Hand-over after the visit to the bottled-water plant

The customer stacks full 19-litre water bottles by hand, and backs are giving out. They need a palletizing robot arm with a gripper that lifts eight bottles at a time. The control cabinet comes from others. We expect to sell 300 a year.

**Bottles:** 270 mm across, 490 mm high, 20 kg full. The neck is 55 mm across, with a 63 mm ring whose underside lies 45 mm below the top. They arrive in two rows of four at 280 mm pitch, each neck within 6 mm of its place.

**Work**
- 250 kg at the tool face, gripper included, out to 3,150 mm from the swing axis.
- With the gripper's middle 2,000 mm out, set bottles down with their bases anywhere from 150 to 1,700 mm above the floor.
- Pallets stand all round: 180° of swing either way, at 85°/s. Alternate layers are laid a quarter turn round.
- Bottles stay upright, and none may fall if power or air fails.

**Site**
- The hall is hosed down daily: IP67.
- 400 V, about 3 kW on average; air at 6 bar.
- The footing must fit a 1,250 mm square of slab. Everything without bottles stays under 3,000 kg.
- Tool face to ISO 9409-1, 160 mm circle, as they own other grippers.
- Cables wear out. Their fitters want to change them without taking the robot down.

**Cost:** works cost under €45,000 without the cabinet.

**Maker:** a heavy-machinery builder. It cuts no gears, and won't pay for tooling that needs more than a year's sales to earn back.

---

**Reach, height and a load that stays level**

Eight bottles weigh 160 kg, so the gripper may weigh 90 kg. The load only has to move in space and turn about a vertical axis. That takes four driven axes. A gantry would do it too, but with pallets all round it needs columns outside them, and the customer offers one square of slab. I choose a jointed arm.

A driven wrist tilt would have to hold the load's overhang all day: 250 × 9.81 × 0.26 m = 640 N m. Two levelling rods and a triangular elbow plate do this with no motor. They tie the wrist to the turning frame through two parallelograms, so the flange can't tip.

The shoulder sits 300 mm ahead of the swing axis and the flange 260 mm ahead of the wrist pivot. A parallelogram must not fold flat, so I keep the two arms at least 20° from a straight line. With arms of 1,280 and 1,350 mm, shoulder to wrist is then √(1,280² + 1,350² + 2 × 1,280 × 1,350 × cos 20°) = 2,590 mm. With the offsets that makes 3,150 mm.

Height decides the stand. A bottle's base hangs 661 mm below the tool face. If the base stood on the floor, its shoulder would be at 815 mm. A bottle set down at 1,700 mm would need the wrist 1,796 mm above the shoulder, but at 2,000 mm out, with the upper arm at its limit of 20° up, the wrist rises only 1,730 mm. A 1,000 mm stand cures that. It lifts the highest base to about 2,630 mm, enough to carry a load over a finished stack, and 150 mm is still in reach below, with axis 2 at 64° of 85° and axis 3 at 78° of 120°.

**Holding up the arm**

Where does the upper arm's motor go? At the elbow, reducer and motor would put about 94 kg on the end of the lower arm, another 94 × 9.81 × 1.28 = 1.2 kN m on its drive. I put both drives at the shoulder, face to face in the frame's cheeks. The left one turns the lower arm. The right one turns a 530 mm crank, and a drive rod takes its motion to the upper arm's tail. The worst holding force in the rod comes with the linkage 20° from flat: 4,000 / (0.53 × sin 20°) = 22 kN. At the drive's 12.9 kN m peak it is 71 kN, for which the bowed rod must still be checked.

The upper arm asks at most about 4,000 N m. A 35 N m servo motor through 185:1 at 80% gives 5,180 N m. Weight and payload ask about 8,400 N m of the lower arm, which is beyond that motor and also beyond the reducer's 5,400 N m. A larger drive on one side would cost more, spoil the set of like parts and burn power merely holding still. I add a spring balancer between frame and elbow. With the arm leaning 85° it pulls 14.8 kN at a lever of 268 mm, or 4.0 kN m, and leaves about 4,400 N m. Its springs stand in two packs end to end, with a guide between, so that neither is slender enough to buckle.

The shoulder drives are therefore alike, and the swing axis takes the same motor. At 3,100 rpm through 192:1 it swings at 97°/s. The wrist has a 2 kW motor through 79:1. To keep a pallet's direction through 180° of swing and add a quarter turn, it needs 270° either way; I give it 300°. All reducers, with their pinions, are bought, as the maker cuts no gears.

A fixed stop has width, so it can't allow a full 180° both ways. A stop lug on the base therefore slides 10° each way on two pins, and a soft steel pin on the frame meets it at about 183°. That pin bends in a crash and is then replaced. Polyurethane dampers stop the other two main axes, and two more in the lower arm's fork stop the two arms 70.5° from square, folded or stretched.

**Eight necks**

Suction on a wet, domed shoulder is lost when the air fails. I hold each bottle by its neck in a bought three-jaw gripper that a spring closes and air opens. Stainless fingers put a curved ledge under the ring, so shape carries the weight, and rubber pads above steady the neck. Each jaw opens 13 mm, which leaves about 7 mm round the ring for a bottle out of place. The gripper's frame is welded from 50 mm aluminium tube to stay within the 90 kg. A spacer and six M12 screws join it to the standard flange.

**What 300 a year buys**

The big pieces are hollow, curved and full of bearing seats. Welding them would take long hours of fitting and stress relief, and permanent moulds wouldn't earn their cost back. Sand casting from patterns suits the volume; whether the patterns earn their cost back within a year is still to be reckoned. It asks for 2° of draft, rounded edges, and seats that can be milled from a few sides. Base, frame and elbow plate are cast iron. The arms, crank and rods take the shocks, so they are ductile iron. The upper arm's box has 13 mm walls, and at the drive's 12.9 kN m peak it sees roughly 25 MPa in bending. A fork buffer's blow, up to 220 kN at 0.38 m from the elbow, is harder and must be worked out before release. The wrist housing is aluminium, because every kilogram there loads both shoulder drives.

Pivot pins and shafts are turned from 42CrMo4 and ground at their seats. Panels are laser cut. The stand is cut plate and 150 mm hollow section, welded, with its top milled afterwards. It bolts down with eight M24 anchors: at full reach the payload alone tips it with 250 × 9.81 × (3.15 − 0.55) = 6.4 kN m about the foot's edge. The arm's weight and hard braking add to that, and the anchors must be worked out for all three.

**Cables through a turning waist**

The harness makes one loose turn in the base, which takes up the swing. It then rises through a 90 mm sleeve in the middle of the swing axis, branches to the motors and runs along both arms. It comes finished on the connector plate at the back. Its plugs are drawn one by one through the base's window and up the sleeve, and slit rubber bushes close round it. So it can be changed with the robot on its stand. At the flange, a swivel carries air and signals through the wrist's 600°.

**Building it**

On an open trestle, frame, swing reducer and base become the waist. Lower arm and crank go in together between the cheeks, and the two drives are pushed in from outside. Upper arm, drive rod, wrist, levelling rods and balancer follow, then boards, harness and covers. The robot is hung from four M20 threads in the cheeks and set on its stand; the gripper comes last. Four buttons at the back release the brakes singly, so a stopped arm can be freed once it is slung.

**Check against the brief**

- Payload 250 kg: met by the drives at 3,150 mm; the tilting load on the reducers' bearings is still to be worked out against their ratings, and tested. Gripper and bottles come to about 235 kg by estimate; to be weighed.
- Reach 3,150 mm: met, with nothing in hand.
- Bases at 150 to 1,700 mm, 2,000 mm out: met.
- Swing 180° either way, quarter-turned layers: met.
- 85°/s: met by the axis, missed with the gripper's middle at 2,000 mm and beyond. I estimate that the pads keep a bottle upright to about 5 m/s². At 85°/s (1.48 rad/s) that is reached 2.3 m out, so the gripper's middle must stay within about 1.8 m, or the swing must slow down. At full reach about 68°/s remains. The controller must therefore draw the gripper's middle in to 1.6 m before every full-speed swing with bottles, and reach out again only when the swing has ended. The outermost bottles then feel 1.48² × (1.6 + 0.42) = 4.4 m/s²; whether the pads hold that, with speeding up and braking added, must be tried on full bottles. Drawn in so far, the arm still lifts the bases to about 2,620 mm, and a finished stack ends at 1,700 + 490 = 2,190 mm. The model's working cycle draws in too, but its 180° in 2.2 s is too quick. If the gripper turns along with the arm, √(5² − 4.4²) = 2.4 m/s² is left for speeding up, and the swing must take about 3.4 s. If it keeps its direction, as in the model, every bottle feels only 1.48² × 1.6 = 3.5 m/s², and about 2.8 s will do. The buyer has yet to agree to swinging drawn in.
- Necks within 6 mm: met, about 7 mm; the last 1 mm must cover the arm's own errors, which are to be measured.
- Bottles upright: the linkage keeps the flange level; within the speeds above, to be tested.
- Power or air failure: met in the layout, by spring-closed brakes and jaws; to be tested.
- IP67: to be tested; motors, swivel, valves and chucks must first be ordered to it. 400 V and 6 bar: met. Average power of 3 kW: to be tested.
- Footing: met, 1,100 mm square; the plugs' hood overhangs it by 161 mm at the back, a metre up. Mass: met, 2,415 kg by estimate.
- ISO 9409-1, 160 mm circle: met.
- Cable change in place: met in the layout; to be tried on the first robot.
- €45,000: not costed; it needs quotes for every piece. Three like motors, two like shoulder reducers, sand castings and a plain welded stand serve it.

Three weak spots remain. Only the controller keeps wrist and gripper off the frame and stand when the arm is folded low; the cabinet's maker must make that a safety-rated limit. The dampers are sized for one axis at full speed, not two at once; the energy of both has to be reckoned, and the dampers enlarged to suit. And a crash into the swing stop costs a pin.

design.py (build123d, millimetres) builds the pieces and their assembly, and ends with product, the parts list, where each made piece names the folder of its shop programs. Its other words: bodies: what moves as one, the first standing still; joins: how the copies of a body hold; joints: a tree, each at 0 in the pose drawn; stops: copies that meet at the end of a range; loops: pins that close a linkage; couples: gears, screws, belts and cables; followers: pushed along until they touch; springs: their two ends; order: each copy with the way it comes from, and how far; show: about six seconds of the product at work; stands: false if it is held, hung or bolted down; mounted: what a wall, door or bench holds; pushed: stays until it is moved on; yearly: how many are made in a year; spec: the ratings, loads, sizes and flows of such a product; drives: what moves each axis; tools: tool points with their payload; harnesses: wires and cables with their ends, holds and runs, cut to length. Part 1 of 6:

FILE: design.py
"""Four-axis palletizing robot, 250 kg at 3,150 mm, on its stand, with a gripper for eight 19-litre bottles.

The arm's pieces are drawn in side coordinates: x forward, y up, z along the pivots toward the robot's right.
"""

import math
from bisect import bisect
from functools import cache
from typing import NamedTuple

from build123d import *


UP, DOWN, AHEAD, BEHIND, RIGHT, LEFT = (0, 1, 0), (0, -1, 0), (1, 0, 0), (-1, 0, 0), (0, 0, 1), (0, 0, -1)  # in side coordinates
TOP, BOTTOM = (0, 0, 1), (0, 0, -1)  # on pieces that are drawn standing
PITCH = {3: 0.5, 4: 0.7, 5: 0.8, 6: 1, 8: 1.25, 10: 1.5, 12: 1.75, 16: 2, 20: 2.5, 24: 3}
CLEAR = {3: 3.4, 4: 4.5, 5: 5.5, 6: 6.6, 8: 9, 10: 11, 12: 13.5, 16: 17.5}
COARSE_6 = 7  # clearance hole for M6 in wide patterns, ISO 273 coarse
DRAFT = 2  # degrees, on all castings
LEAD_IN = 0.8  # chamfer at seats and shaft ends
PRESS, SEAT, SLIP = 0.05, 0.02, 0.05  # a pressed shaft and a bearing's seat are so much over size, a sliding one so much under
CUP = 0.04  # the bore for an outer ring is so much under size, P7
PANEL_PLAY = 0.3  # laser-cut holes for sockets and buttons are so much over size
SPOT_FACE = 1.5  # depth of the machined seat under a plug's sealing ring
TOOLING_HOLE = 8.5  # holes by which castings are screwed to the machine's table


class Pad(NamedTuple):
    """A raised face of a casting that is milled flat; size is a diameter, or length and width."""
    at: tuple
    out: tuple
    size: float | tuple
    rise: float = 12


class Bore(NamedTuple):
    """A seat: steps of (diameter, depth) from its mouth inward; the first `fits` of them are finished to size, behind a lead-in of that cone angle."""
    at: tuple
    out: tuple
    steps: list
    fits: int = 1
    cone: int = 90


class Holes(NamedTuple):
    """Drilled holes; with a pitch they are tapped to the depth."""
    spots: list
    out: tuple
    d: float
    depth: float
    pitch: float = 0
    through: bool = False
    reamed: bool = False


class Turned(NamedTuple):
    """A round piece along z: steps of (diameter, up to z) from start, outside and inside; threads as (d, pitch, from, to)."""
    start: float
    outside: list
    inside: list = ()
    threads: list = ()


class Taper(NamedTuple):
    """A taper roller bearing; width is taken over both rings."""
    name: str
    bore: float
    outside: float
    width: float
    cone_width: float
    cup_width: float
    roller: float
    rollers: int
    grams: tuple


class Reducer(NamedTuple):
    """A two-stage cycloidal reducer along z, its output face at z = 0; lengths are those of REDUCER_LEVELS times `long`."""
    flange: float
    body: float
    carrier: float
    long: float
    pin_circle: float
    pin: float
    throw: float
    crank_circle: float
    spur: float
    journal: float
    hole: float
    case_circle: float
    case_screws: int
    case_m: int
    out_circle: float
    out_spread: tuple
    out_m: int


class Motor(NamedTuple):
    """An AC servo motor along z, its flange face at z = 0; other sizes are those of the 180 frame, in proportion."""
    flange: float
    spigot: float
    circle: float
    m: int
    shaft: float
    shaft_m: int
    socket: float


def tapped(spots, out, m, depth, through=False):
    return Holes(spots, out, m, depth, PITCH[m], through)


def polar(length, angle, z=0):
    return Vector(length * math.cos(math.radians(angle)), length * math.sin(math.radians(angle)), z)


def ring(d, angles, z=0):
    """Places on a circle; a count gives them evenly, half a step off the x axis."""
    angles = [360 * (k + 0.5) / angles for k in range(angles)] if isinstance(angles, int) else angles
    return [Pos(polar(d / 2, a, z)) for a in angles]


def grid(xs, ys, z=0):
    return [Pos(x, y, z) for x in xs for y in ys]


def both(size):
    return -size, size


def spots(places, on=Location()):
    return [(on * place).position for place in places]


FLIP, UPRIGHT, FACING_BACK, FACING_AHEAD = Rot(180, 0, 0), Rot(-90, 0, 0), Rot(0, -90, 0), Rot(0, 90, 0)

# ---------------------------------------------------------------- axes and pose
STAND_HEIGHT = 1000
SHOULDER = Vector(300, 815)
LOWER_ARM, UPPER_ARM, CRANK = 1280, 1350, 530
WRIST_OUT, WRIST_DOWN = 260, 250
REAR_CORNER, FRONT_CORNER = polar(350, 160), polar(440, 40)  # of the elbow plate, from the elbow
AXIS_2, AXIS_3, AXIS_4 = 0, 5, 5
BALANCER_RISE = 270  # its anchor above the shoulder

# ---------------------------------------------------------------- bought units
LINK_BEARING = Taper("32006", 30, 55, 17, 17, 13, 5.9, 19, (56, 114))
ROD_BEARING = Taper("32008", 40, 68, 19, 19, 14.5, 6.6, 22, (89, 181))
HUB_BEARING = Taper("30210", 50, 90, 21.75, 20, 17, 9.4, 20, (178, 362))
ELBOW_BEARING = Taper("30214", 70, 125, 26.25, 24, 21, 12.9, 20, (412, 838))
CRANK_BEARING, EYE_BEARING = (80, 140, 40), (50, 75, 35, 28)  # sealed 22216, which bears 270 kN at rest; GE50 with the widths of both rings
LINK_SEAL, ROD_SEAL, HUB_SEAL, EAR_SEAL, COVER_SEAL, SLEEVE_SEAL = (40, 55, 7), (50, 68, 8), (60, 90, 10), (80, 100, 10), (60, 80, 8), (100, 120, 12)
KM6, KM8, KM10, KM14 = (30, 45, 9, 1.5), (40, 58, 11, 1.5), (50, 70, 14, 1.5), (70, 92, 14, 2)  # self-locking bearing nuts: thread, outside, width, pitch
SWING_REDUCER = Reducer(518, 434, 390, 1, 400, 12, 2.5, 250, 95, 30, 104, 478, 18, 12, 330, (-21, -7, 7, 21), 16)
ARM_REDUCER = Reducer(370, 310, 270, 1, 280, 9, 1.8, 147.5, 115, 30, 22, 342, 18, 12, 224, (-19.5, -6.5, 6.5, 19.5), 16)
WRIST_REDUCER = Reducer(230, 186, 162, 0.6, 168, 5.5, 1.1, 90, 54, 18, 16, 210, 12, 8, 124, (-18, 0, 18), 10)
REDUCER_LEVELS = dict(case=8, seal=18, bearing=36, disc=38, middle=57, top_bearing=78, hold=96, carrier=108, spur=110, spur_top=124, seat=65, flange=95, rim=120, shoulder=148, motor=180)
RING_PINS = 52
CENTRE_GEAR, SWING_PINION = 350, 60  # pitch diameters of the swing drive's first stage
CENTRE_BEARING, CENTRE_BEARINGS_AT = (120, 150, 16), (92, 150)  # 61824, one in the carrier and one in the frame
CENTRE_SHOULDERS, CENTRE_BORE, CENTRE_FLOAT = (127, 143), 106, 0.3  # behind the inner and the outer rings; the gear's bore; its end play
MAIN_MOTOR, WRIST_MOTOR = Motor(180, 114.3, 200, 12, 35, 12, 26), Motor(130, 110, 145, 8, 24, 8, 20)  # the shafts' ends are tapped to DIN 332
MOTOR_LEVELS = dict(shaft=-46, spigot=-7, flange=18, stator=28, stator_end=145, shield=150, brake=168, cap=205, resolver=230, power=224, signal=260, end=280)
MOTOR_STATOR, MOTOR_ROTOR = 160, 112  # diameters of the laminations and over the magnets
MOTOR_SOCKET = (88, -30)  # mouth of the sockets, from the shaft
O_RING, FACE_RING = 3, 245  # cord of all O-rings; bore of those in the faces of the swing and shoulder carriers
HUB_DOWELS, HUB_DOWEL = ring(ARM_REDUCER.out_circle, (120, 240)), (12, 30)
HUB_INNER_ROW = 175, (-8, 8)  # a second circle of screws, their heads clear of the spur gears' tips
HUB_SCREWS = 3 * len(ARM_REDUCER.out_spread + HUB_INNER_ROW[1])  # they hold 28 kN m by friction, five times the reducer's rating
WRIST_DOWEL, HOUSING_DOWELS, CARRIER_DOWELS = (8, 24), ring(WRIST_REDUCER.case_circle, (0, 180)), ring(WRIST_REDUCER.out_circle, [0])
WRIST_OUTLET, OUTLET_D, OUTLET_RING = (66, 240), 8, 10  # grease that is pumped in at the top leaves under the discs, through carrier and tool flange: radius and angle; bore; its O-ring


def level(unit, name):
    return REDUCER_LEVELS[name] * unit.long if isinstance(unit, Reducer) else round(MOTOR_LEVELS[name] * unit.flange / MAIN_MOTOR.flange)


def case_ring(unit, z):
    return ring(unit.case_circle, unit.case_screws, z)


def out_rows(unit):
    return [(unit.out_circle, unit.out_spread)] + [HUB_INNER_ROW] * (unit is ARM_REDUCER)


def out_ring(unit, z=0):
    return [at for circle, spread in out_rows(unit) for at in ring(circle, [post + a for post in (60, 180, 300) for a in spread], z)]


# ---------------------------------------------------------------- places along the pivots
HUB_FACE = 180  # where the shoulder reducers meet lower arm and crank
CHEEK_IN, CHEEK_OUT = 186, 238
CHEEK_FACE = HUB_FACE + level(ARM_REDUCER, "seat")
ELBOW_HUB, EAR_IN, EAR_FACE, EAR_SHOULDER = 100, 104, 160, 118
PLATE_PLANE, PLATE_HUB, PLATE_BOSS = 214, 38, 31  # the elbow plate's middle, and half widths of hub and corners
LINK_EYE, LINK_GAP = 30, 5  # half width of a levelling rod's eye, and the air beside it
LINK_REACH = LINK_EYE + LINK_GAP
LOWER_LINK_PLANE, UPPER_LINK_PLANE = PLATE_PLANE + PLATE_BOSS + LINK_REACH, PLATE_PLANE - PLATE_BOSS - LINK_REACH
ROD_EYE, FORK_IN, FORK_FACE = 35, 39, 69
ARM_TIP, WRIST_IN, WRIST_SIDE = 70, 74, 106
WRIST_FACE = UPPER_LINK_PLANE - LINK_REACH
BALANCER_PLANE, ANCHOR_FACE = 300, 262  # on the left
LINK_RIB, ROD_RIB, PLATE_RIB, TIP_RIB = 4, 6, 4, 36  # half widths of the shoulders between paired bearing cups
LINK_SHANK, STUB_SHANK, ANCHOR_SHANK, CRANK_SHANK = (32, 21), (60, 50), (50, 40), (120, 14)  # diameter, length
JOURNAL_COLLAR, JOURNAL_SCREWS, BEARING_BOSS = (92, 6), ring(52, 6), (95, 68)  # six M12 clamp the crank's journal in its socket; the boss inside the lower arm's right foot: radius, inner face

# ---------------------------------------------------------------- stand and base
STAND_TOP, STAND_FOOT, STAND_CORNER = (1000, 45), (1100, 25), 30  # side, thickness; radius
STAND_SEAT = (860, 20, 2)  # milled flat for the base after welding: side, corner radius, depth
STAND_LEG, STAND_LEG_WALL, STAND_LEG_AT, STAND_PANEL, STAND_HOLE, ANCHOR_AT = 150, 8, 410, 6, 560, 515
BASE_SIDE, BASE_FOOT, BASE_TOP, BASE_CEILING, BASE_BODY, BASE_WALL, BASE_SLOPE = 850, 45, 200, 165, 800, 24, 8
BASE_LENGTH = 1136  # with the cable guard
FOOT_BOLTS = grid((-380, 380), (-290, 290)) + grid((-290, 290), (-380, 380))  # M24
FOOT_DOWELS, FOOT_DOWEL = [Pos(345, -345), Pos(345, 345)], (20, 50)
BASE_BOX, BASE_WINDOW, SOCKET_HEIGHT = (340, 186), (250, 84), 108  # the connector box at the back
CONNECTOR_PLATE, GASKET, COVER = (310, 128), 2, 4
CONNECTOR_SEAT = Location(Plane((-BASE_SIDE / 2 - 4, 0, SOCKET_HEIGHT), x_dir=(0, -1, 0), z_dir=(-1, 0, 0)))
CONNECTOR_SCREWS = grid((-144, -72, 0, 72, 144), (-54, 54)) + grid((-144, 144), (0,))
SOCKETS = dict(power=Pos(-45, 12), signal=Pos(50, 16), tool=Pos(96, 16), air=Pos(73, -22), drain=Pos(-100, -26), earth=Pos(-45, -28))
POWER_SOCKET, ROUND_SOCKET, TOOL_SOCKET, AIR_SOCKET = (86, 35), 25, 16, 16  # cut-outs: heavy-duty size 16B, M23 on an M25 thread, M12 on an M16 thread, bulkhead push-in; no floor cable fits another's socket
SOCKET_NUT, UNION_NUT, BUTTON_NUT = (25, 30, 3.5), (16, 19, 2.8), (16, 19, 2.5)  # thread, across flats, height
POWER_SOCKET_SCREWS = grid(both(103 / 2), both(32 / 2))  # bulkhead housing 16B
GUARD_SEAT, GUARD_WIDTH, GUARD_DROP, GUARD_TONGUE, GUARD_BEND = BASE_BOX[1] + 4, 346, 150, (56, 250), 6
GUARD_ENDS = (BASE_SIDE / 2 - BASE_LENGTH, -BASE_SIDE / 2 - 14)
GUARD_SCREWS = grid((-402,), (-105, -35, 35, 105))
STOP_RADIUS, STOP_PIN_D, STOP_TRACK, STOP_SEAT = 342, 50, 276, BASE_TOP + 4  # axis 1 stop: met at 183 degrees, its soft pin bends at 120 kN and takes up 5.6 kJ in 8 more
BRACKET, BRACKET_SEAT, BRACKET_CLIP = (240, 40, 8), Pos(CONNECTOR_SEAT.position.X - GASKET, -24, 72), Pos(226, 0)  # on the connector plate, so that the harness is gripped before it goes in
BASE_EARTH = Pos(-270, 160, BASE_CEILING) * FLIP
BASE_FLOOR, FLOOR_SEAT = (744, 2), 14  # the harness's loose turn lies on this sheet, and water runs off round it: across flats, thickness; height
FLOOR_SCREWS = ring(720, 4)
BASE_RIB, BASE_RIB_HALF = [(195, 180), (195, 152), (330, 112), (336, FLOOR_SEAT), (430, FLOOR_SEAT), (430, 180)], 10  # radius and height: the four ribs arch over the harness
SUMP, BASE_DRAIN = 164, Pos(0, 70, BASE_CEILING + 2) * FLIP  # the swing gear's oil runs down beside the cable sleeve into this recess
SUMP_FLOOR, SLEEVE_GROOVE = BASE_TOP - 8, (SLEEVE_SEAL[0] + 5, 3.5)  # an O-ring lies under the sleeve's collar: diameter and depth of its step
DRAG_STOP, DRAG_NOSE, DRAG_TRAVEL, DRAG_SPREAD = (76, 24.4), (84, 34), 10, 18  # width and thickness; length and width; degrees; degrees
DRAG_PIN_D, DRAG_SHANK, DRAG_BOSS, DRAG_WASHER = 40, (36, 60), 84, (17.5, 56, 5)  # two pins, pressed through bosses of the base, take the stop's 41 kN m at half their yield
DRAG_PLAY, DRAG_HEADROOM = 0.5, 0.6  # in the slots, and under the washers, which seat on the pins; the stop is ground to thickness
DRAG_PINS = ring(2 * STOP_TRACK, (180 - DRAG_SPREAD, 180 + DRAG_SPREAD), STOP_SEAT)

# ---------------------------------------------------------------- turning frame
DECK_BOTTOM = BASE_TOP + level(SWING_REDUCER, "flange")
DECK_TOP, DECK_D, DECK_BACK, DECK_FRONT, GEAR_ROOM_TOP, CHEEK_R = 372, 580, -245, 414, 350, 270
DECK_BOSS, SLEEVE_TOP, SLEEVE_BORE, WAIST_MOUTH = (170, 400), 383, 90, SLEEVE_SEAL[0] + 4  # the boss over the centre gear's bearing and the sleeve's seal: diameter, top
STOP_HEAD, STOP_HEAD_SEAT, STOP_SCREWS = (80, 8), Pos(STOP_RADIUS, DECK_TOP) * UPRIGHT, ring(66, 2)
SWING_MOTOR_LIFT = 10  # keeps the motor's tapped holes out of the gear room
SWING_MOTOR_SEAT = UPRIGHT * Pos(polar((CENTRE_GEAR + SWING_PINION) / 2, 120, BASE_TOP + level(SWING_REDUCER, "motor") + SWING_MOTOR_LIFT))
LINK_ANCHOR, BALANCER_ANCHOR = SHOULDER + REAR_CORNER, SHOULDER + (0, BALANCER_RISE)
CHEEK_WINDOW = (315, 468, 150, 76)  # x, y, length, height
DECK_CORNER, DECK_EDGE = 75, 18
DRUM_FACE, DRUM_MOUTH, DRUM_EDGE = 256, 400, 40  # the rim round each shoulder reducer: its height, inner diameter and outer rounding
# Outlines are belts round circles (x, y, radius).
CHEEK_FRONT, CHEEK_CROWN = [(280, 320, 80), (440, 640, 182), (*tuple(SHOULDER)[:2], CHEEK_R - 12)], 62  # the cheeks draw in so far toward their faces
RIGHT_CHEEK = [*CHEEK_FRONT, (120, 320, 80)]
LEFT_CHEEK = [*CHEEK_FRONT, (*tuple(BALANCER_ANCHOR)[:2], 74), CHEEK_FRONT[-1], (130, 730, 120), (90, 320, 80)]
LINK_WEB, LINK_WEB_FACE, LINK_BOSS = [(*tuple(LINK_ANCHOR)[:2], 58), (-232, 810, -150), (-50, 640, 60), (200, 880, 150)], 220, 50
LINK_RIBS, LINK_RIB_SIZE = [(-5, 785), (-5, 845)], (130, 24)
BAY_FLOOR, BAY_FACE, BAY_LAND = 206, 304, 24  # the side housing on the right cheek is the wiring bay
BAY_SEAT = Pos(0, 480, BAY_FACE)  # the outlines of housing and cover are taken from here
HOUSING_ROOT = [(-195, -127, 50), (175, -117, 60), (125, 130, 110), (-5, 155, 110), (-15, -40, 230)]
BAY_RIM = [(-180, -85, 55), (150, -85, 55), (125, 85, 80), (-35, 85, 80), (-55, -35, 180)]
HOUSING_HOLLOW = (0, 206, 104, 44), 226  # the pocket under the housing's brow: x, y, length, height; floor
BROW_POCKET = (100, 670), 35, 226  # it cores out the brow from between the cheeks: place, radius, floor
RIM_POCKET = (90, 706), 22, -220  # it cores out the left cheek behind the rear buffer's console
COVER_CROWN = [(-130, -55, 15), (120, -55, 15), (105, 65, 30), (-15, 65, 30), (-45, -20, 100)], 48  # outline, height
COVER_SWELL, SWELL_CROWN = ([(-5, -50, 65), (118, -50, 65), (113, 73, 70), (0, 73, 70)], 74), 56
COVER_WALL, COVER_EAR, COVER_NOTCH, BAY_SCREW_COUNT = 7, 10, 16, 12  # the screws stand on ears, in notches of the rim
BAY_ENTRY, BAY_ENTRY_D, FEEDBACK_CABLE, BUS_CABLE = (120, 500), 56, 7.4, 8.1
BUSH_SQUEEZE, SLIT, TRUNK_D = 1.9, 0.1, 31  # the rubber bushes that seal the harness into the frame: squeeze a side, width of their cuts; the harness in the waist
BAY_CABLES = dict(zip(("channel 1", "channel 2", "channel 3", "channel 4", "bus"), zip(ring(30, (54, 126, 198, 270, 342)), [FEEDBACK_CABLE] * 4 + [BUS_CABLE])))  # each is sealed in a hole of its own
PANEL_SEAT = Pos(DECK_BACK - 5, 460, 246) * FACING_BACK  # the brake release panel
PANEL, PANEL_WINDOW, PANEL_SCREWS = (96, 164), (62, 124), grid((-39, 39), (-73, 0, 73))
BUTTONS, BUTTON_D, BUTTON_DEPTH, BUTTON_GUARD = grid((0,), (36, 12, -12, -36)), 16, 20, (26, 98, 6)  # the guard: its opening and thickness
BRAKE_BOARD, BRAKE_BOARD_HOLES = (54, 114), grid((-21, 21), (-51, 51))
MEASURING_BOARD, MEASURING_BOARD_HOLES = (130, 120), grid((-59, 59), (-54, 0, 54))
BOARD, BOARD_POST = 1.6, 10
MEASURING_SEAT, BATTERY_SEAT = Pos(-50, 485, BAY_FLOOR), Pos(-148, 480, BAY_FLOOR)
BATTERY, BATTERY_SCREWS = (38, 70, 36), grid((0,), (-43, 43))
FRONT_WALL = [(382, 352), (402, 352), (446, 530), (500, 560), (600, 576), (600, 622), (505, 622), (428, 542)]  # ties the cheeks together and carries the lower arm's dampers
AXIS_2_RANGE, AXIS_3_RANGE, OVERRUN = (-42, 85), (-20, 120), 1  # a damper is met so many degrees past each end
DAMPER, DAMPER_PLATE, DAMPER_SCREWS = (120, 56, 60), 6, grid((-36, 36), (0,))  # each takes up 1 kJ in 20 mm, at 110 kN
BUFFER = (116, 116, 60)  # twice the size, on the same screws: 2 kJ in 20 mm, at 220 kN; loaded and at full speed, axis 2 brings up to 1.9 kJ and axis 3 1.4
CRANK_DAMPER, CRANK_DAMPER_PLANE = (180, *DAMPER[1:]), 152  # at both ends of axis 3, on the same screws: 1.5 kJ in 20 mm, at 165 kN
CRANK_LUG_ANGLE, CRANK_LUG_LEVER = AXIS_3_RANGE[1] + OVERRUN - 22, 275  # of the crank's stop lug, whose face then dips 22 degrees
LUG_ANGLE = 90 + AXIS_2_RANGE[0] - OVERRUN  # of the lower arm's stop lug, whose face then lies level


def damper_seat(turn, face, looks):
    """Under the damper that a face of lower arm or crank meets, when that is turned so far from forward; the face's place and direction are its link's own."""
    return Pos(SHOULDER) * Rot(0, 0, turn) * Pos(face) * Rot(0, 0, looks + 90) * UPRIGHT * Pos(0, 0, -DAMPER[2])


FRONT_DAMPERS = [damper_seat(90 - AXIS_2_RANGE[1] - OVERRUN, (255, -146, z), -90) * Rot(0, 0, 90) for z in (-72, 52)]
REAR_BUFFER = damper_seat(180 - LUG_ANGLE, polar(229, LUG_ANGLE, -120), LUG_ANGLE + 90)  # the lower arm meets it leaning back
CHEEK_DAMPERS = [damper_seat(OVERRUN - AXIS_3_RANGE[0], (-476, -124, CRANK_DAMPER_PLANE), 243),
                 damper_seat(-OVERRUN - AXIS_3_RANGE[1], polar(CRANK_LUG_LEVER, CRANK_LUG_ANGLE, CRANK_DAMPER_PLANE), CRANK_LUG_ANGLE - 90)]  # crank down, crank up
DAMPERS, CONSOLE_ROOT, CONSOLE_DEPTH, CONSOLE_LEG = FRONT_DAMPERS + CHEEK_DAMPERS, 18, 45, (24, 78)
CONSOLE_POCKET = (64, 44, 12, (42, -6))  # it cores out the front wall under the upper console: length, width, corners, middle
CONSOLES = [(REAR_BUFFER, BUFFER, 72), *((seat, CRANK_DAMPER, CONSOLE_DEPTH) for seat in CHEEK_DAMPERS)]  # seat, what stands on it, depth
# Mastering: at an axis's zero a gauge pin, relieved toward the axis, slides through two holes, one in each link, each reamed in the set-up that cuts that axis's seat;
# on axis 4, a pin in each hole touches the other
GAUGE_PIN, GAUGE_DEPTH = 8, 12
SWING_GAUGE, ARM_GAUGE, CRANK_GAUGE, WRIST_GAUGE = Vector(90, 259), Vector(160, 140), Vector(-215, 0), (130, -45)  # on base, lower arm and crank; radius and angle
# Lifting: four swivel hoist rings of 2 t go into the cheeks, and hang the robot level, its lower arm upright, on plumb chains from a spreader frame; in service the threads are plugged
LIFTING_POINTS, LIFTING_PAD, LIFTING_THREAD, LIFTING_PLUG = [SHOULDER + (x, -50) for x in both(230)], 56, (20, 34), (20, PITCH[20], 28, 12)
FRAME_TOOLING = [(x, DECK_TOP, side * z) for x, z in ((362, 80), (-225, 160)) for side in (-1, 1)]  # they also drain the deck
TRUNK_PILLAR, FRAME_POSTS = Pos(-89, 425, -25), [Pos(CHEEK_WINDOW[0] + 14, DECK_TOP, side * 135) for side in (-1, 1)] + [Pos(215, DECK_TOP, -24)]  # seats of cable clips
POST, SHORT_POST = (14, 70), (14, 50)  # hexagon standoffs M6 under cable clips: across flats, length; the short one stands behind the balancer
OIL_PLUG, WRIST_PLUG = (16, 1.5, 21, 12), (10, 1, 14, 8)  # DIN 908: thread, pitch, collar, length
SWING_PLUGS = [Pos(-150, DECK_TOP + 3, 45) * UPRIGHT, Pos(DECK_BACK - 50, 338, 0) * FACING_BACK]  # for filling, and at the oil's level

# ---------------------------------------------------------------- arms: rows of x along the link, y from, to, z from, to, corner radius
LOWER_ARM_ROWS = [(0, -142, 142, -168, 114, 26), (120, -146, 128, -168, 114, 26), (260, -146, 96, -140, 114, 30), (420, -140, 74, -114, 114, 34), (700, -130, 62, -112, 112, 36),
                  (920, -120, 60, -112, 112, 36), (1010, -114, 60, -112, 112, 36)]
FORK_HEAD_ROWS = [(955, -110, 54, -104, 104, 34), (995, -122, 72, -149, 149, 24), (1280, -89, 89, -149, 149, 22)]  # it stands out from the shank in a sharp step
LOWER_ARM_ROOM = [(170, -116, 100, -100, 80, 20), (280, -116, 78, -100, 88, 20), (420, -127, 61, -100, 100, 22), (600, -121, 53, -99, 99, 24), (680, -106, 50, -99, 99, 24), (760, -66, 47, -99, 99, 24),
                  (820, -34, 42, -99, 99, 22), (860, -16, 24, -97, 97, 12)]  # the walls thicken under the buffers
FOOT_R, FOOT_SIDES, FOOT_GAP, FOOT_GAP_END, FOOT_FACE, EAR_R, EAR_SIDE = 150, (-174, 119), (-104, 84), 215, 123, 95, 154
CROTCH = [(1400, -160), (650, -160), (1066, 2), (862, 86), (1400, 160)]  # clears the upper arm at both ends of its swing, with the buffers squeezed
CROTCH_HALF, EAR_ROOT = 92, 1040
LOWER_ARM_WINDOW = (470, -35, 190, 70)  # where the harness comes out on the left
LOWER_ARM_CLIPS = [Pos(180, 0, FOOT_GAP[0]), Pos(680, -55, -117) * FLIP, Pos(880, 5, -117) * FLIP]
FORK_BUFFER = (160, 84, BUFFER[2])  # as much polyurethane as in the frame's buffer, lying across inside the fork
FOLD_STOP, BUFFER_POCKET = 70.5, 4  # the upper arm meets a buffer when axes 2 and 3 are so far apart; the room round a buffer in its seat


def buffer_seat(fold, face, looks):
    """On the lower arm, under the buffer that a face of the upper arm meets: the blow then passes by the drive rod."""
    return Pos(LOWER_ARM, 0) * Rot(0, 0, -90 - fold) * Pos(face) * Rot(0, 0, looks + 90) * UPRIGHT * Pos(0, 0, -FORK_BUFFER[2]) * Rot(0, 0, 90)


FOLDED_FACE, STRETCHED_FACE = ((380, -32), -85.5), ((-300, -37), -92)  # under the upper arm's shank and tail: place and direction
LOWER_ARM_BUFFERS = [buffer_seat(FOLD_STOP, *FOLDED_FACE), buffer_seat(-FOLD_STOP, *STRETCHED_FACE)]
STOP_LUG = [polar(115, LUG_ANGLE - 3), (228, 72), (230, 176), polar(290, LUG_ANGLE - 2)]  # a web on the left foot
LUG_FACE, LUG_SIDES = (136, 44, 6, (229, -22)), (-62, -178)  # the plate on it that meets the buffer: length, thickness, corners, middle
BACK_RECESS = Pos(690, 56, -52) * UPRIGHT, (90, 52)
LOWER_ARM_TOOLING, HUB_RECESS = [(190, -95), (190, 65), (790, -35)], (138, 28)  # the recess: diameter, depth
UPPER_ARM_ROWS = [(-530, -54, 56, -62, 62, 14), (-400, -34, 78, -64, 64, 18), (-235, -40, 116, -76, 76, 24), (-110, -66, 140, -86, 86, 28), (0, -80, 148, -88, 88, 28), (140, -54, 146, -87, 87, 28),
                  (425, -28, 141, -79, 79, 26), (700, -8, 139, -70, 70, 24), (890, 4, 136, -65, 65, 24), (1000, -14, 121, -64, 64, 24), (1170, -50, 84, -63, 63, 22), (1350, -63, 58, -62, 62, 20)]
UPPER_ARM_WALL, UPPER_ARM_HOLLOW, STRIKE_WALL = 13, (-400, 1285), 22  # it is thicker where it meets the buffers
ELBOW_BOSS = (100, 42, 50)  # the tube across the hollow: diameter, where it narrows, diameter between
CORE_HOLES, CORE_PLUG = [(-205, 40, -84), (215, 48, -90), (600, 60, -78), (1130, 26, -68)], (55, 10)  # on the left; the plugs' diameter and depth
ARM_PLUG = (10, 1, 8)  # DIN 906: thread, pitch, length
TAIL_R, ELBOW_R, TIP_R = 62, 88, 69
UPPER_ARM_CLIPS = [Pos(390, 75, -86) * FLIP, Pos(665, 80, -76) * FLIP, Pos(900, 62, -70) * FLIP]
ROD_FORK = [(-130, -200), (72, -200), (72, -18), (268, 175), (-130, 175)]  # the slot in crank and arm tail, about the pin
CRANK_SIDES, CRANK_END_R, CRANK_BELLY = (128, 175), 82, (-385, -85, 72)
CRANK_NUT_POCKET = 86
CRANK_LUG = [(110, 6), (355, 6), (355, 25), (145, 200), (110, 200)]  # a web on the hub, along and behind its face
CRANK_LUG_FACE, CRANK_LUG_SIDES = (CRANK_DAMPER[0], 30, 4, (CRANK_LUG_LEVER, 15)), (124, 178)  # the plate on it that meets the damper: length, thickness, corners, middle
CRANK_RECESS, FLANK_RECESS = [(-492, -84), (-392, -138), (-330, -96), (-394, 22), (-462, 22)], 5  # in its left prong; depth of the recesses in crank and drive rod
CRANK_HOLLOWS = [([(-422, -118), (-285, -118), (-285, 22), (-378, 22), (-422, -28)], -32, 100), ([(-455, -80), (-424, -120), (-283, -120), (-283, 22), (-455, 22)], 72, 124)]  # outline, z from, to
DRIVE_ROD_EDGE = [(-22, 48), (290, 262), (975, 262), (1305, 46), (1255, -50), (930, 112), (345, 112), (30, -48)]
DRIVE_ROD_HALF, DRIVE_ROD_BEND, ROD_EYE_R, LIFTING_EYE = 17, 330, 60, (938, 92, 50, 42)  # the eye: x, y, radius, hole
ROD_LUG = (195, 34), 28
DRIVE_ROD_RECESS = [(196, 88, 14), (338, 140, 300), (880, 140, 14), (880, 236, 14), (300, 236, 300), (160, 140, 14)]
LOWER_LINK_ROWS = [(0, -26, 26, -19, 19, 8), (130, 26, 82, -18, 18, 9), (260, 72, 130, -18, 18, 10), (450, 79, 137, -18, 18, 10), (830, 79, 137, -18, 18, 10), (1020, 72, 130, -18, 18, 10),
                   (1150, 26, 82, -18, 18, 9), (1280, -26, 26, -19, 19, 8)]  # the bow clears the axis 3 reducer with the front dampers squeezed
UPPER_LINK_ROWS = [(0, -32, 32, -20, 20, 10), (150, -21, 21, -18, 18, 10), (1200, -21, 21, -18, 18, 10), (1350, -32, 32, -20, 20, 10)]
LINK_EYE_R, PLATE_HUB_R, PLATE_STRUT, PLATE_HALF = 46, 63, 46, 19

# ---------------------------------------------------------------- wrist, from its pivot
WRIST_BOTTOM, WRIST_FLOOR, WRIST_FLOOR_BACK, WRIST_WALL, WRIST_DRUM = -105, -72, 130, (346, 55), 252
WRIST_WINDOWS = [[(76, 62), (160, 132), (250, -24), (104, -24)], [(182, 156), (296, 256), (296, -22)]]
WINDOW_BEVEL = 6
WRIST_PIN_BOSS = (32, 68)  # inside the right cheek, it gives the link pin's screw 23 mm of thread, for 38 kN of preload: radius, inner face
WRIST_SEAT = Pos(WRIST_OUT, WRIST_BOTTOM - level(WRIST_REDUCER, "rim")) * UPRIGHT  # the reducer's output face
JUNCTION_BOX, JUNCTION_SEAT, JUNCTION_SCREWS = (110, 160, 70), Pos(285, 195, -WRIST_FACE) * FLIP, grid((-63, 63), (-35, 35))
WRIST_CLIP = Pos(150, -20, -WRIST_FACE) * FLIP
SWIVEL_POSTS = grid((-112,), (-88, 88))
TOOL_FLANGE_D, TOOL_CIRCLE, TOOL_PILOT, TOOL_NECK, TOOL_DISC, TOOL_DOWEL = 200, 160, 100, 160, 22, (10, 45)  # after ISO 9409-1-160, with M12
TOOL_HEIGHT = WRIST_DOWN + WRIST_BOTTOM - level(WRIST_REDUCER, "rim")
TOOL_SCREWS, TOOL_DOWELS = ring(TOOL_CIRCLE, 6), ring(TOOL_CIRCLE, [0])
SWIVEL_D, SWIVEL_CORE, SWIVEL_SPLIT, SWIVEL_TOP = 246, 196, 44, 71  # heights above the tool face

# ---------------------------------------------------------------- balancer, along z from its anchor
BALANCER_LENGTH = LOWER_ARM - BALANCER_RISE
EYE_D, EYE_WIDTH, EYE_NECK, EYE_LENGTH = 110, 40, 60, 90
TUBE_D, TUBE_BORE, TUBE_START, DRAWBAR_D, GLAND_D, GLAND_CIRCLE = 194, 182, 120, 50, 232, 214
IN_TUBE = TUBE_BORE - 1.6  # spigots and piston ring enter the tube as drawn, whatever its tolerance; the ring only guides
WIPER, JACKING_HOLES = (DRAWBAR_D, 60, 7), ring(112, (35, 215))  # two long screws in these holes hold the piston while the balancer is changed
SPRING_LENGTH, SPRING_STEP, GUIDE_FLANGE, SPRING_SPIGOT = 351, 4, 10, 26  # two packs stand end to end, too short to buckle; the inner springs sit on the steps that centre the outer ones
OUTER_SPRING, INNER_SPRING = (178, 19, 7.5, 430, SPRING_LENGTH), (134, 14, 10, 440, SPRING_LENGTH - 2 * SPRING_STEP)  # outside, wire, active coils, free, fitted; in all 33 N/mm, from 5.7 to 14.8 kN
SPRING_SEAT = TUBE_START + 4
GUIDE_AT = SPRING_SEAT + SPRING_LENGTH
PISTON_AT = GUIDE_AT + GUIDE_FLANGE + SPRING_LENGTH

# ---------------------------------------------------------------- gripper, z up from the tool face
SPACER, TOP_PLATE, TOP_PLATE_WINDOW = 20, (550, 370, 15), (165, 110, 170)  # the window: x, width, length
PLATE_UNDER = -SPACER - TOP_PLATE[2]
BOTTLE_PITCH, BOTTLE_D, BOTTLE_HEIGHT, NECK_D, NECK_RING, NECK_TOP = 280, 270, 490, 55, 63, 45
RAIL, RAIL_SLOT, RAIL_LIP = (980, 80, 40), 20, 4.5  # slot 8 profile; the slots lie RAIL_SLOT off its middle
RAIL_SCREWS = [Pos(x, side * BOTTLE_PITCH / 2 + y) for side in (-1, 1) for x in (-200, 200) for y in (-RAIL_SLOT, RAIL_SLOT)]
GUARD_TUBE, GUARD_WALL, BEARER_WALL, FRAME_HALF_LENGTH, FRAME_HALF_WIDTH, SIDE_RAIL_TOP, LOW_RAIL_TOP = 50, 2, 3, 550, 315, -45, -165
INNER_X, END_X, SIDE_Y = both((TOP_PLATE[0] - GUARD_TUBE) / 2), both(FRAME_HALF_LENGTH - GUARD_TUBE / 2), both(FRAME_HALF_WIDTH - GUARD_TUBE / 2)
CENTRE_Y = both(FRAME_HALF_WIDTH + GUARD_TUBE / 2)  # the raised middle stands out over the post fittings
FRAME_SCREWS, FRAME_FEET, FRAME_FOOT = grid(INNER_X, (-75, 75)), grid(END_X, SIDE_Y), (35, 80)
# A post fitting: y up from the head of its post, z out from the frame's side. Its outlines are belts round circles (x, y, radius).
FITTING_SEATS, FITTING_PLANE, FITTING_HALF = [(0, -18), (0, SPACER + LOW_RAIL_TOP - GUARD_TUBE / 2)], 32, 11  # on post and low tube; middle and half thickness of its eye
FITTING_EYE, FITTING_WINDOW, FITTING_STEM = [(0, -72, 34), (0, -108, 31)], [(0, -72, 15), (0, -108, 12)], [(0, -18, 14), (0, -170, 14)]
FITTING_HEAD, FITTING_SHOE, FITTING_SCREW_SEAT = 16, [(0, -166, 27), (0, -196, 24)], 24  # the head's radius; the shoe reaches down over the low tube
RIVET_NUT = (8, 11, 12, 15, 1.5)  # thread, shank, its length when set, flange and its thickness
# Two upright pins, for teaching the pallet's place: one on a thick foot at a corner, the other on the raised middle.
TEACH_PIN_D, TEACH_PIN_HEIGHT, TEACH_PIN_TIP, TEACH_PIN_STUD = 16, 70, (10, 16), (10, 16)  # they pass under the raised upper arm; tip and stud: diameter, length
PIN_FOOT_AT, PIN_FOOT_STEPS = Pos(END_X[0], SIDE_Y[0], SIDE_RAIL_TOP), [(48, 50), (30, 60)]  # diameter, up to what height
PIN_BOSS_AT, PIN_BOSS = Pos(INNER_X[1], -230, GUARD_TUBE - SPACER), (25, 50)
CHUCK_PLATE, CHUCK_PLATE_SCREWS = (146, 110, 10), [Pos(-62, -RAIL_SLOT), Pos(62, RAIL_SLOT)]
CHUCK_D, CHUCK_HEIGHT, CHUCK_SCREWS = 110, 60, ring(84, 3)
JAW_STROKE, JAW_SPARE = 13, 3  # from the bottle's neck outward; an empty chuck closes further, which its sensor tells
JAW, JAW_SCREWS = (18, 80, 22, -66), grid((63, 73), (0,))  # inner and outer end, width, underside
FINGER_WIDTH, FINGER_SHEET, FINGER_WEB, FINGER_TIP, FINGER_LEDGE, FINGER_ARC = 38, 4, 48, 23, -131, NECK_D + 1
PAD_THICK, PAD_ABOVE, PAD_SQUEEZE = 12, 28, 0.5  # the gripper goes 10 deeper than it carries, so that the ledges close under rings that stand up to 8 high or low, and the pads above them
MANIFOLD, MANIFOLD_SCREWS = (110, 110, 56), grid((-30, 30), (-62, 62))
BOTTLES = [Pos((k - 1.5) * BOTTLE_PITCH, side * BOTTLE_PITCH / 2) * Rot(0, 0, 90 - 90 * side) for side in (1, -1) for k in range(4)]

# ---------------------------------------------------------------- ports and sockets: z points out of each
SOCKET_DEPTH = 22
JUNCTION_PORTS = dict(signal=(Pos(20, 90, 24) * UPRIGHT, 16), air=(Pos(-15, 90, 40) * UPRIGHT, 16), loop=(Pos(15, 25, 80), 38))
DRAIN_OUTLET = Pos(-24, 0, 15) * FACING_BACK
SWIVEL_INLET = Pos(0, SWIVEL_D / 2 + 16, 58) * UPRIGHT
SWIVEL_OUTLETS = dict(signal=(Pos(SWIVEL_D / 2 + 6, -12, 33) * FACING_AHEAD, 12), air=(Pos(SWIVEL_D / 2 + 6, 12, 33) * FACING_AHEAD, 15))
MANIFOLD_INLETS = dict(signal=(Pos(MANIFOLD[0] / 2 + 6, 10, 36) * FACING_AHEAD, 14), air=(Pos(MANIFOLD[0] / 2 + 6, -10, 36) * FACING_AHEAD, 15))
CHUCK_PORTS = dict(air=Pos(-CHUCK_D / 2 - 6, 0, -12) * FACING_BACK, sensor=Pos(-CHUCK_D / 2 - 6, 0, -28) * FACING_BACK)
TRUNK_CLIP, ARM_CLIP, MOTOR_CLIP = 32, 18, 19  # sizes of the P-clips


# ================================================================ modelling aids
SLOPE = math.tan(math.radians(DRAFT))


def row_at(rows, x):
    """The row at x, on curves that pass through the given rows and never overshoot them."""
    rates = [[(v - u) / (b[0] - a[0]) for u, v in zip(a, b)] for a, b in zip(rows, rows[1:])]
    slopes = [rates[0], *([2 * p * q / (p + q) if p * q > 0 else 0 for p, q in zip(a, b)] for a, b in zip(rates, rates[1:])), rates[-1]]
    k = min(max(bisect([r[0] for r in rows], x) - 1, 0), len(rows) - 2)
    h = rows[k + 1][0] - rows[k][0]
    t = (x - rows[k][0]) / h
    return [(1 + 2 * t) * (1 - t) ** 2 * a + t * (1 - t) ** 2 * h * p + t * t * (3 - 2 * t) * b + t * t * (t - 1) * h * q for a, b, p, q in zip(rows[k], rows[k + 1], slopes[k], slopes[k + 1])]


def through_sections(rows, wall=0, ruled=False):
    """A body through one rounded section for each row, drafted both ways from z = 0; with a wall, the room inside it."""
    with BuildPart() as body:
        for x, y0, y1, z0, z1, radius in rows:
            y0, y1, z0, z1 = y0 + wall, y1 - wall, z0 + wall, z1 - wall
            with BuildSketch(Plane.YZ.offset(x)) as section:
                Polygon((y1, 0), (y1 - SLOPE * z1, z1), (y0 + SLOPE * z1, z1), (y0, 0), (y0 - SLOPE * z0, z0), (y1 + SLOPE * z0, z0), align=None)
                fillet([v for v in section.vertices() if abs(v.Y) > 1], max(radius - wall, 6))
        loft(ruled=ruled)
    return body.part


def lofted(rows, wall=0, span=None, step=32):
    """A smooth body, through sections at even steps."""
    x0, x1 = span or (rows[0][0], rows[-1][0])
    count = max(round((x1 - x0) / step), 4)
    return through_sections([row_at(rows, x0 + (x1 - x0) * k / count) for k in range(count + 1)], wall)


def barrel(at, radius, z0, z1, edge, parting=0):
    """A round boss along z with rounded rims, widest at the parting."""
    with BuildPart() as boss:
        with BuildSketch(Plane((*tuple(at)[:2], 0), x_dir=(1, 0, 0), z_dir=(0, -1, 0))) as half:
            Polygon((0, z0), (radius - SLOPE * (parting - z0), z0), (radius, parting), (radius - SLOPE * (z1 - parting), z1), (0, z1), align=None)
            fillet([v for v in half.vertices() if v.X > 1 and abs(v.Y - parting) > 0.01], edge)
        revolve(axis=Axis((*tuple(at)[:2], 0), (0, 0, 1)))
    return boss.part


def slab(outline, z0, z1, edge=0, draft=DRAFT):
    """The outline drawn from z0 to z1 with draft, its far rim rounded."""
    with BuildPart() as block:
        with BuildSketch():
            add(outline)
        extrude(amount=abs(z1 - z0), taper=draft)
        if edge:
            fillet(block.faces().sort_by(Axis.Z)[-1].edges(), edge)
        if z1 < z0:
            mirror(about=Plane.XY, mode=Mode.REPLACE)
    return Pos(0, 0, z0) * block.part


def rounded(corners, radius):
    """A polygon with rounded corners; a corner may give its own radius as a third number."""
    with BuildSketch() as outline:
        with BuildLine():
            Polyline(*[tuple(c)[:2] for c in corners], close=True)
        make_face()
        for x, y, *own in corners:
            if (own or [radius])[0]:
                fillet(outline.vertices().sort_by_distance((x, y, 0))[0], (own or [radius])[0])
    return outline.sketch


def plate_outline(length, width, radius, at=(0, 0)):
    return rounded([(at[0] + i * length / 2, at[1] + j * width / 2) for i, j in ((-1, -1), (1, -1), (1, 1), (-1, 1))], radius)


def belt(*circles):
    """The outline of a band led anticlockwise round circles (x, y, radius); a negative radius is a hollow."""
    ends = []
    for (ax, ay, ar), (bx, by, br) in zip(circles, circles[1:] + circles[:1]):
        angle = math.degrees(math.atan2(by - ay, bx - ax) - math.acos((ar - br) / math.hypot(bx - ax, by - ay)))
        ends.append((Vector(ax, ay) + polar(ar, angle), Vector(bx, by) + polar(br, angle)))
    with BuildSketch() as outline:
        with BuildLine():
            for (a, b), (c, _) in zip(ends, ends[1:] + ends[:1]):
                Line(a, b)
                TangentArc(b, c, tangent=b - a)
        make_face()
    return outline.sketch


def inset(circles, by):
    return [(x, y, radius - by) for x, y, radius in circles]


def bulge(root, crown, z0, z1, arc=80):
    """A swelling body: its outline draws in from one belt at z0 to another at z1, along so many degrees of an ellipse that starts with draft."""
    with BuildPart() as body:
        for k in range(7):
            here, end = polar(1, arc * k / 6), polar(1, arc)
            rise, share = here.Y / end.Y, (1 - here.X) / (1 - end.X)
            circles = [[u + (v - u) * share for u, v in zip(a, b)] for a, b in zip(root, crown)]
            with BuildSketch(Plane.XY.offset(z0 + (z1 - z0) * rise)):
                add(belt(*inset(circles, SLOPE * abs(z1 - z0) * (rise - share))))
        loft()
    return body.part


def revolved(points):
    """A body of revolution about z from (radius, z) points."""
    with BuildPart() as body:
        with BuildSketch(Plane.XZ):
            with BuildLine():
                Polyline(*points, close=True)
            make_face()
        revolve(axis=Axis.Z)
    return body.part


def facing(at, out):
    return Location(Plane(at, x_dir=(0, 0, 1) if out[0] else (1, 0, 0), z_dir=out))


def pad_body(pad, stock=0):
    grow = SLOPE * pad.rise
    if isinstance(pad.size, tuple):
        return facing(pad.at, pad.out) * slab(plate_outline(pad.size[0] + 2 * grow, pad.size[1] + 2 * grow, 13), -pad.rise, stock)
    return facing(pad.at, pad.out) * revolved([(0, -pad.rise), (pad.size / 2 + grow, -pad.rise), (pad.size / 2 - SLOPE * stock, stock), (0, stock)])


def drill_size(holes):
    """Diameter and depth of the drilled hole: a tap drill goes three pitches beyond the thread."""
    return round(holes.d - holes.pitch - 0.3 * holes.reamed + 0.001, 1), holes.depth + (1 if holes.through else 3 * holes.pitch + 2 * holes.reamed)


def machine(cuts):
    """Takes the seats and holes of a list out of the part that is being built."""
    for cut in cuts:
        if isinstance(cut, Bore):
            mouth, lead, flare = cut.steps[0][0] / 2, LEAD_IN * bool(cut.fits), math.tan(math.radians(cut.cone / 2))
            tops = [lead / flare, *(depth for _, depth in cut.steps)]
            walls = [p for (d, depth), top in zip(cut.steps, tops) for p in ((d / 2, -top), (d / 2, -depth))]
            add(facing(cut.at, cut.out) * revolved([(0, 1), (mouth + lead + flare * bool(lead), 1), *walls, (0, -tops[-1])]), mode=Mode.SUBTRACT)
        elif isinstance(cut, Holes):
            d, deep = drill_size(cut)
            thread = [(cut.d / 2, -cut.depth), (d / 2, -cut.depth)] if d < cut.d else []
            end = [(cut.d / 2, -deep), (0, -deep)] if cut.through else [*thread, (d / 2, -deep), (0, -deep - 0.3 * d)]
            hole = revolved([(0, 1), (cut.d / 2, 1), *end])
            add([facing(at, cut.out) * hole for at in cut.spots], mode=Mode.SUBTRACT)


def pads(cuts, stock):
    return [pad_body(cut, stock) for cut in cuts if isinstance(cut, Pad)]


def contour(start, steps, way):
    """(radius, z) points along the steps of a turned piece, with its edges chamfered; way is 1 outside and -1 inside."""
    points, sizes = [], [None, *(d for d, _ in steps), None]
    for (d, z1), z0, before, after in zip(steps, [start, *(z for _, z in steps)], sizes, sizes[2:]):
        edge = lambda other: 0 if d == 0 else min(LEAD_IN, (z1 - z0) / 4) if other is None or way * (d - other) > 3 else 0
        a, b, r = edge(before), edge(after), d / 2
        points += ([(r - way * a, z0), (r, z0 + a)] if a else [(r, z0)]) + ([(r, z1 - b), (r - way * b, z1)] if b else [(r, z1)])
    return points


def turn(shape):
    """Sketches half of a turned piece and revolves it, in the part that is being built."""
    inside = contour(shape.start, shape.inside or [(0, shape.outside[-1][1])], -1)
    add(revolved(contour(shape.start, shape.outside, 1) + inside[::-1]))


def disc(d, z0, z1, bore=0, mode=Mode.ADD):
    add(revolved([(bore / 2, z0), (d / 2, z0), (d / 2, z1), (bore / 2, z1)]), mode=mode)


def block(x0, x1, y0, y1, z0, z1, mode=Mode.ADD):
    with Locations(((x0 + x1) / 2, (y0 + y1) / 2, (z0 + z1) / 2)):
        Box(abs(x1 - x0), abs(y1 - y0), abs(z1 - z0), mode=mode)


def window(x, y, length, width, z0, z1):
    """A cored opening with round ends."""
    with BuildPart() as opening:
        with BuildSketch(Plane.XY.offset(min(z0, z1))):
            with Locations((x, y)):
                SlotOverall(length, width)
        extrude(amount=abs(z1 - z0))
    return opening.part


def gap(x0, x1, z0, z1, radius, reach=200):
    """The room between the prongs of a fork, open along y."""
    with BuildPart() as room:
        with BuildSketch(Plane.XZ):
            add(plate_outline(x1 - x0, z1 - z0, radius, ((x0 + x1) / 2, (z0 + z1) / 2)))
        extrude(amount=reach, both=True)
    return room.part


def prism(outline, half, edge=0):
    """A cored room of that outline, between -half and half."""
    with BuildPart() as room:
        with BuildSketch(Plane.XY.offset(-half)):
            add(outline)
        extrude(amount=2 * half)
        if edge:
            fillet([e for f in room.faces().filter_by(Plane.XY) for e in f.edges()], edge)
    return room.part


def at_side(point, z):
    """A place on a side face, and the way out of that face."""
    return (*tuple(point)[:2], z), RIGHT if z > 0 else LEFT

def pin_seat(point, z, shank=LINK_SHANK, m=10, thread=20, through=False):
    """The socket of a pressed pin, with the thread for the screw that locks it."""
    at, out = at_side(point, z)
    return [Bore(at, out, [(shank[0], shank[1] + 1)]), tapped([Vector(at) - Vector(out) * (shank[1] + 1)], out, m, thread, through)]


def gauge_hole(at, out, through=0):
    return Holes([at], out, GAUGE_PIN, through or GAUGE_DEPTH, through=bool(through), reamed=True)


def damper_threads(seat):
    return tapped(spots(DAMPER_SCREWS, seat), tuple(round(v, 6) for v in Plane(seat).z_dir), 8, 18)


def jig_cuts(groups):
    """Holes as the jig makes them: its reamers go to the bottom of blind ones."""
    return groups + [Bore(at, holes.out, [(holes.d, drill_size(holes)[1])], 0) for holes in groups if holes.reamed and not holes.through for at in holes.spots]


def recess(outline, floor, depth, slope=1):
    """A shallow cast panel with sloping sides, from its floor outward; the depth is negative on a left face."""
    with BuildPart() as room:
        with BuildSketch(Plane.XY.offset(floor)):
            add(outline)
        with BuildSketch(Plane.XY.offset(floor + 1.5 * depth)):
            add(outline)
            offset(amount=1.5 * slope * abs(depth))
        loft(ruled=True)
    return room.part


def bearing_eye(point, half, rib, bearing, radius):
    """Faces and seats for two taper roller bearings, back to back on a rib."""
    steps = [(bearing.outside - CUP, half - rib), (bearing.outside - 7, half + 1)]
    return [cut for z in (half, -half) for cut in (Pad(*at_side(point, z), 2 * radius - 16), Bore(*at_side(point, z), steps))]


def fork_seat(point, face, inner, d, head, side=-1):
    """Face, seat and threads for the head of a pin that passes through a fork."""
    at, out = at_side(point, side * face)
    return [Pad(at, out, head + 6), Bore(at, out, [(d, face - inner + 1)]), tapped(spots(ring(head - 18, 4), Pos(at)), out, 6, 14)]


# ================================================================ castings
ROD_PIN_HEAD, WRIST_PIN_HEAD, EAR_COVER_D, EAR_COVER_CIRCLE, EAR_COVER_THICK = 92, 108, 164, 147, 10

BASE_CUTS = [
    Pad((0, 0, BASE_TOP + 4), TOP, SWING_REDUCER.carrier + 30),
    Bore((0, 0, BASE_TOP + 4), TOP, [(SWING_REDUCER.carrier, 4), (SUMP, BASE_TOP + 4 - SUMP_FLOOR)]),
    Bore((0, 0, SUMP_FLOOR), TOP, [SLEEVE_GROOVE, (SLEEVE_SEAL[0], SUMP_FLOOR - BASE_CEILING + 1)], 2, 60),
    Pad((-STOP_TRACK, 0, STOP_SEAT), TOP, (96, 280)),
    *[Bore(at, TOP, [(DRAG_SHANK[0], DRAG_SHANK[1] + 1)]) for at in spots(DRAG_PINS)],
    gauge_hole(SWING_GAUGE + (0, 0, BASE_TOP - 2), TOP),
    Pad((-402, 0, GUARD_SEAT), TOP, (30, 250)),
    tapped(spots(GUARD_SCREWS, Pos(0, 0, GUARD_SEAT)), TOP, 8, 16),
    *[Pad(at, TOP, 52) for at in spots(FOOT_BOLTS, Pos(0, 0, BASE_FOOT + 3))],
    *[Bore(at, BOTTOM, [(28, BASE_FOOT + 8)], 0) for at in spots(FOOT_BOLTS)],
    Holes(spots(FOOT_DOWELS), BOTTOM, FOOT_DOWEL[0], BASE_FOOT, through=True, reamed=True),
    *[Bore(at, BOTTOM, [(30, 2)], 0) for at in spots([*out_ring(SWING_REDUCER, BASE_CEILING), BASE_DRAIN * Pos(0, 0, 2)])],
    Holes(spots(out_ring(SWING_REDUCER, BASE_TOP)), TOP, CLEAR[16], BASE_TOP - BASE_CEILING - 2, through=True),
    Pad(CONNECTOR_SEAT.position, BEHIND, (CONNECTOR_PLATE[1] + 2, CONNECTOR_PLATE[0] + 2), 24),
]
BASE_JIG_HOLES = [tapped(spots(CONNECTOR_SCREWS, CONNECTOR_SEAT), BEHIND, 6, 14), tapped(spots([BASE_EARTH]), BOTTOM, 6, 14),
                  Holes(spots([BASE_DRAIN]), BOTTOM, OIL_PLUG[0], BASE_TOP - BASE_CEILING - 10, OIL_PLUG[1], True),
                  tapped(spots(FLOOR_SCREWS, Pos(0, 0, FLOOR_SEAT)), BOTTOM, 6, 16)]


def base_plan(across, radius):
    """A square with its corners cut off, to leave the foot bolts free."""
    a, b = across / 2, across / 4
    return rounded([(a, -b), (a, b), (b, a), (-b, a), (-a, b), (-a, -b), (-b, -a), (b, -a)], radius)


def base_skin(stock=0):
    with BuildPart() as skin:
        add(slab(plate_outline(BASE_SIDE + 2 * SLOPE * stock, BASE_SIDE + 2 * SLOPE * stock, 110), -stock, BASE_FOOT, 8))
        add(slab(base_plan(BASE_BODY, 90), BASE_FOOT - 5, BASE_TOP - 2, 22, BASE_SLOPE))
        fillet(skin.faces().filter_by(Plane.XY).sort_by(Axis.Z)[1].inner_wires()[0].edges(), 10)
        add(slab(plate_outline(120, BASE_BOX[0], 16, (61 - BASE_SIDE / 2, 0)), 10, BASE_BOX[1], 6))
        add(pads(BASE_CUTS, stock))
    return skin.part


def base_rooms():
    """The hollow under the top, between four ribs, and the way out to the connectors"""
    with BuildPart() as room:
        add(slab(base_plan(BASE_BODY - 2 * BASE_WALL + 16, 70), -20, BASE_CEILING, 14, BASE_SLOPE))
        disc(2 * BASE_SIDE, -30, 30, mode=Mode.SUBTRACT)
        add(slab(base_plan(BASE_BODY - 2 * BASE_WALL + 8, 70), -20, 31))
        with PolarLocations(0, 4, 45):
            add(Plane.XZ * prism(rounded(BASE_RIB, 8), BASE_RIB_HALF), mode=Mode.SUBTRACT)
        add([barrel(at, DRAG_BOSS / 2, STOP_SEAT - DRAG_SHANK[1], BASE_TOP, 6, BASE_CEILING + 10) for at in spots(DRAG_PINS)], mode=Mode.SUBTRACT)
        add(CONNECTOR_SEAT * Pos(0, 0, -35) * prism(plate_outline(*BASE_WINDOW, 16), 60))
    return [room.part]


def make_base():
    with BuildPart() as base:
        add(base_skin())
        add(base_rooms(), mode=Mode.SUBTRACT)
        machine(BASE_CUTS + jig_cuts(BASE_JIG_HOLES))
    return base.part


SLEEVE_SEAL_AT = GEAR_ROOM_TOP + CENTRE_BEARING[2] + 2
SWING_GAUGE_BOSS = Pad((UPRIGHT * Pos(SWING_GAUGE + (0, 0, DECK_TOP - 10))).position, UP, 26, 20)
SWING_GAUGE_FACE = Pad((UPRIGHT * Pos(SWING_GAUGE + (0, 0, DECK_BOTTOM))).position, DOWN, 22)
LIFTING_SEATS = [at_side(at, z) for z in both(DRUM_FACE + 2) for at in LIFTING_POINTS]
FRAME_CUTS = [
    Pad((0, DECK_BOTTOM, 0), DOWN, SWING_REDUCER.flange),
    Bore((0, DECK_BOTTOM, 0), DOWN, [(SWING_REDUCER.body, 17)]),
    tapped(spots(case_ring(SWING_REDUCER, DECK_BOTTOM), UPRIGHT), DOWN, 12, 24),
    Bore((0, GEAR_ROOM_TOP, 0), DOWN, [(CENTRE_BEARING[1], CENTRE_BEARING[2] + CENTRE_FLOAT), (CENTRE_SHOULDERS[1], SLEEVE_SEAL_AT - GEAR_ROOM_TOP),
                                       (SLEEVE_SEAL[1], SLEEVE_SEAL_AT + SLEEVE_SEAL[2] - GEAR_ROOM_TOP), (WAIST_MOUTH, DECK_BOSS[1] - GEAR_ROOM_TOP + 1)], 3),
    Pad((STOP_RADIUS, DECK_BOTTOM, 0), DOWN, 76),
    Bore((STOP_RADIUS, DECK_BOTTOM, 0), DOWN, [(STOP_PIN_D, DECK_TOP - DECK_BOTTOM + 1)]),
    Pad(SWING_MOTOR_SEAT.position, UP, (MAIN_MOTOR.flange + 4, MAIN_MOTOR.flange + 4), 70 + SWING_MOTOR_LIFT),
    Bore(SWING_MOTOR_SEAT.position, UP, [(MAIN_MOTOR.spigot, 9), (SWING_PINION + 14, 70 + SWING_MOTOR_LIFT)]),
    tapped(spots(ring(MAIN_MOTOR.circle, 4), SWING_MOTOR_SEAT), UP, 12, 22),
    *[cut for z in (CHEEK_FACE, -CHEEK_FACE) for cut in (
        Pad(*at_side(SHOULDER, z), ARM_REDUCER.flange + 14),
        Bore(*at_side(SHOULDER, z), [(ARM_REDUCER.body, CHEEK_FACE - CHEEK_IN + 1)]),
        tapped(spots(case_ring(ARM_REDUCER, z), Pos(SHOULDER)), at_side(SHOULDER, z)[1], 12, 28))],
    Pad(*at_side(LINK_ANCHOR, CHEEK_FACE), 76), *pin_seat(LINK_ANCHOR, CHEEK_FACE),
    Pad(*at_side(BALANCER_ANCHOR, -ANCHOR_FACE), 92, 50), *pin_seat(BALANCER_ANCHOR, -ANCHOR_FACE, ANCHOR_SHANK, 12, 22),
    Pad(SWING_PLUGS[0].position, UP, 36), Pad(SWING_PLUGS[1].position, BEHIND, 36, 30), Pad(PANEL_SEAT.position, BEHIND, (PANEL[0] + 2, PANEL[1] + 2), 48),
    Holes(spots(SWING_PLUGS[:1]), UP, OIL_PLUG[0], SWING_PLUGS[0].position.Y - GEAR_ROOM_TOP, OIL_PLUG[1], True),
    Holes(spots(SWING_PLUGS[1:]), BEHIND, 10, 90, through=True), Holes(spots(SWING_PLUGS[1:]), BEHIND, OIL_PLUG[0], 15, OIL_PLUG[1]),
    tapped(spots(PANEL_SCREWS, PANEL_SEAT), BEHIND, 6, 14),
    SWING_GAUGE_FACE, gauge_hole(SWING_GAUGE_FACE.at, DOWN, SWING_GAUGE_BOSS.at.Y - DECK_BOTTOM),
    *[gauge_hole(*at_side(SHOULDER + at, z), DRUM_FACE - CHEEK_IN) for at, z in ((ARM_GAUGE.rotate(Axis.Z, 90), -DRUM_FACE), (CRANK_GAUGE, DRUM_FACE))],
    *[cut for at, out in LIFTING_SEATS for cut in (Pad(at, out, LIFTING_PAD, 40), tapped([at], out, *LIFTING_THREAD))],
]
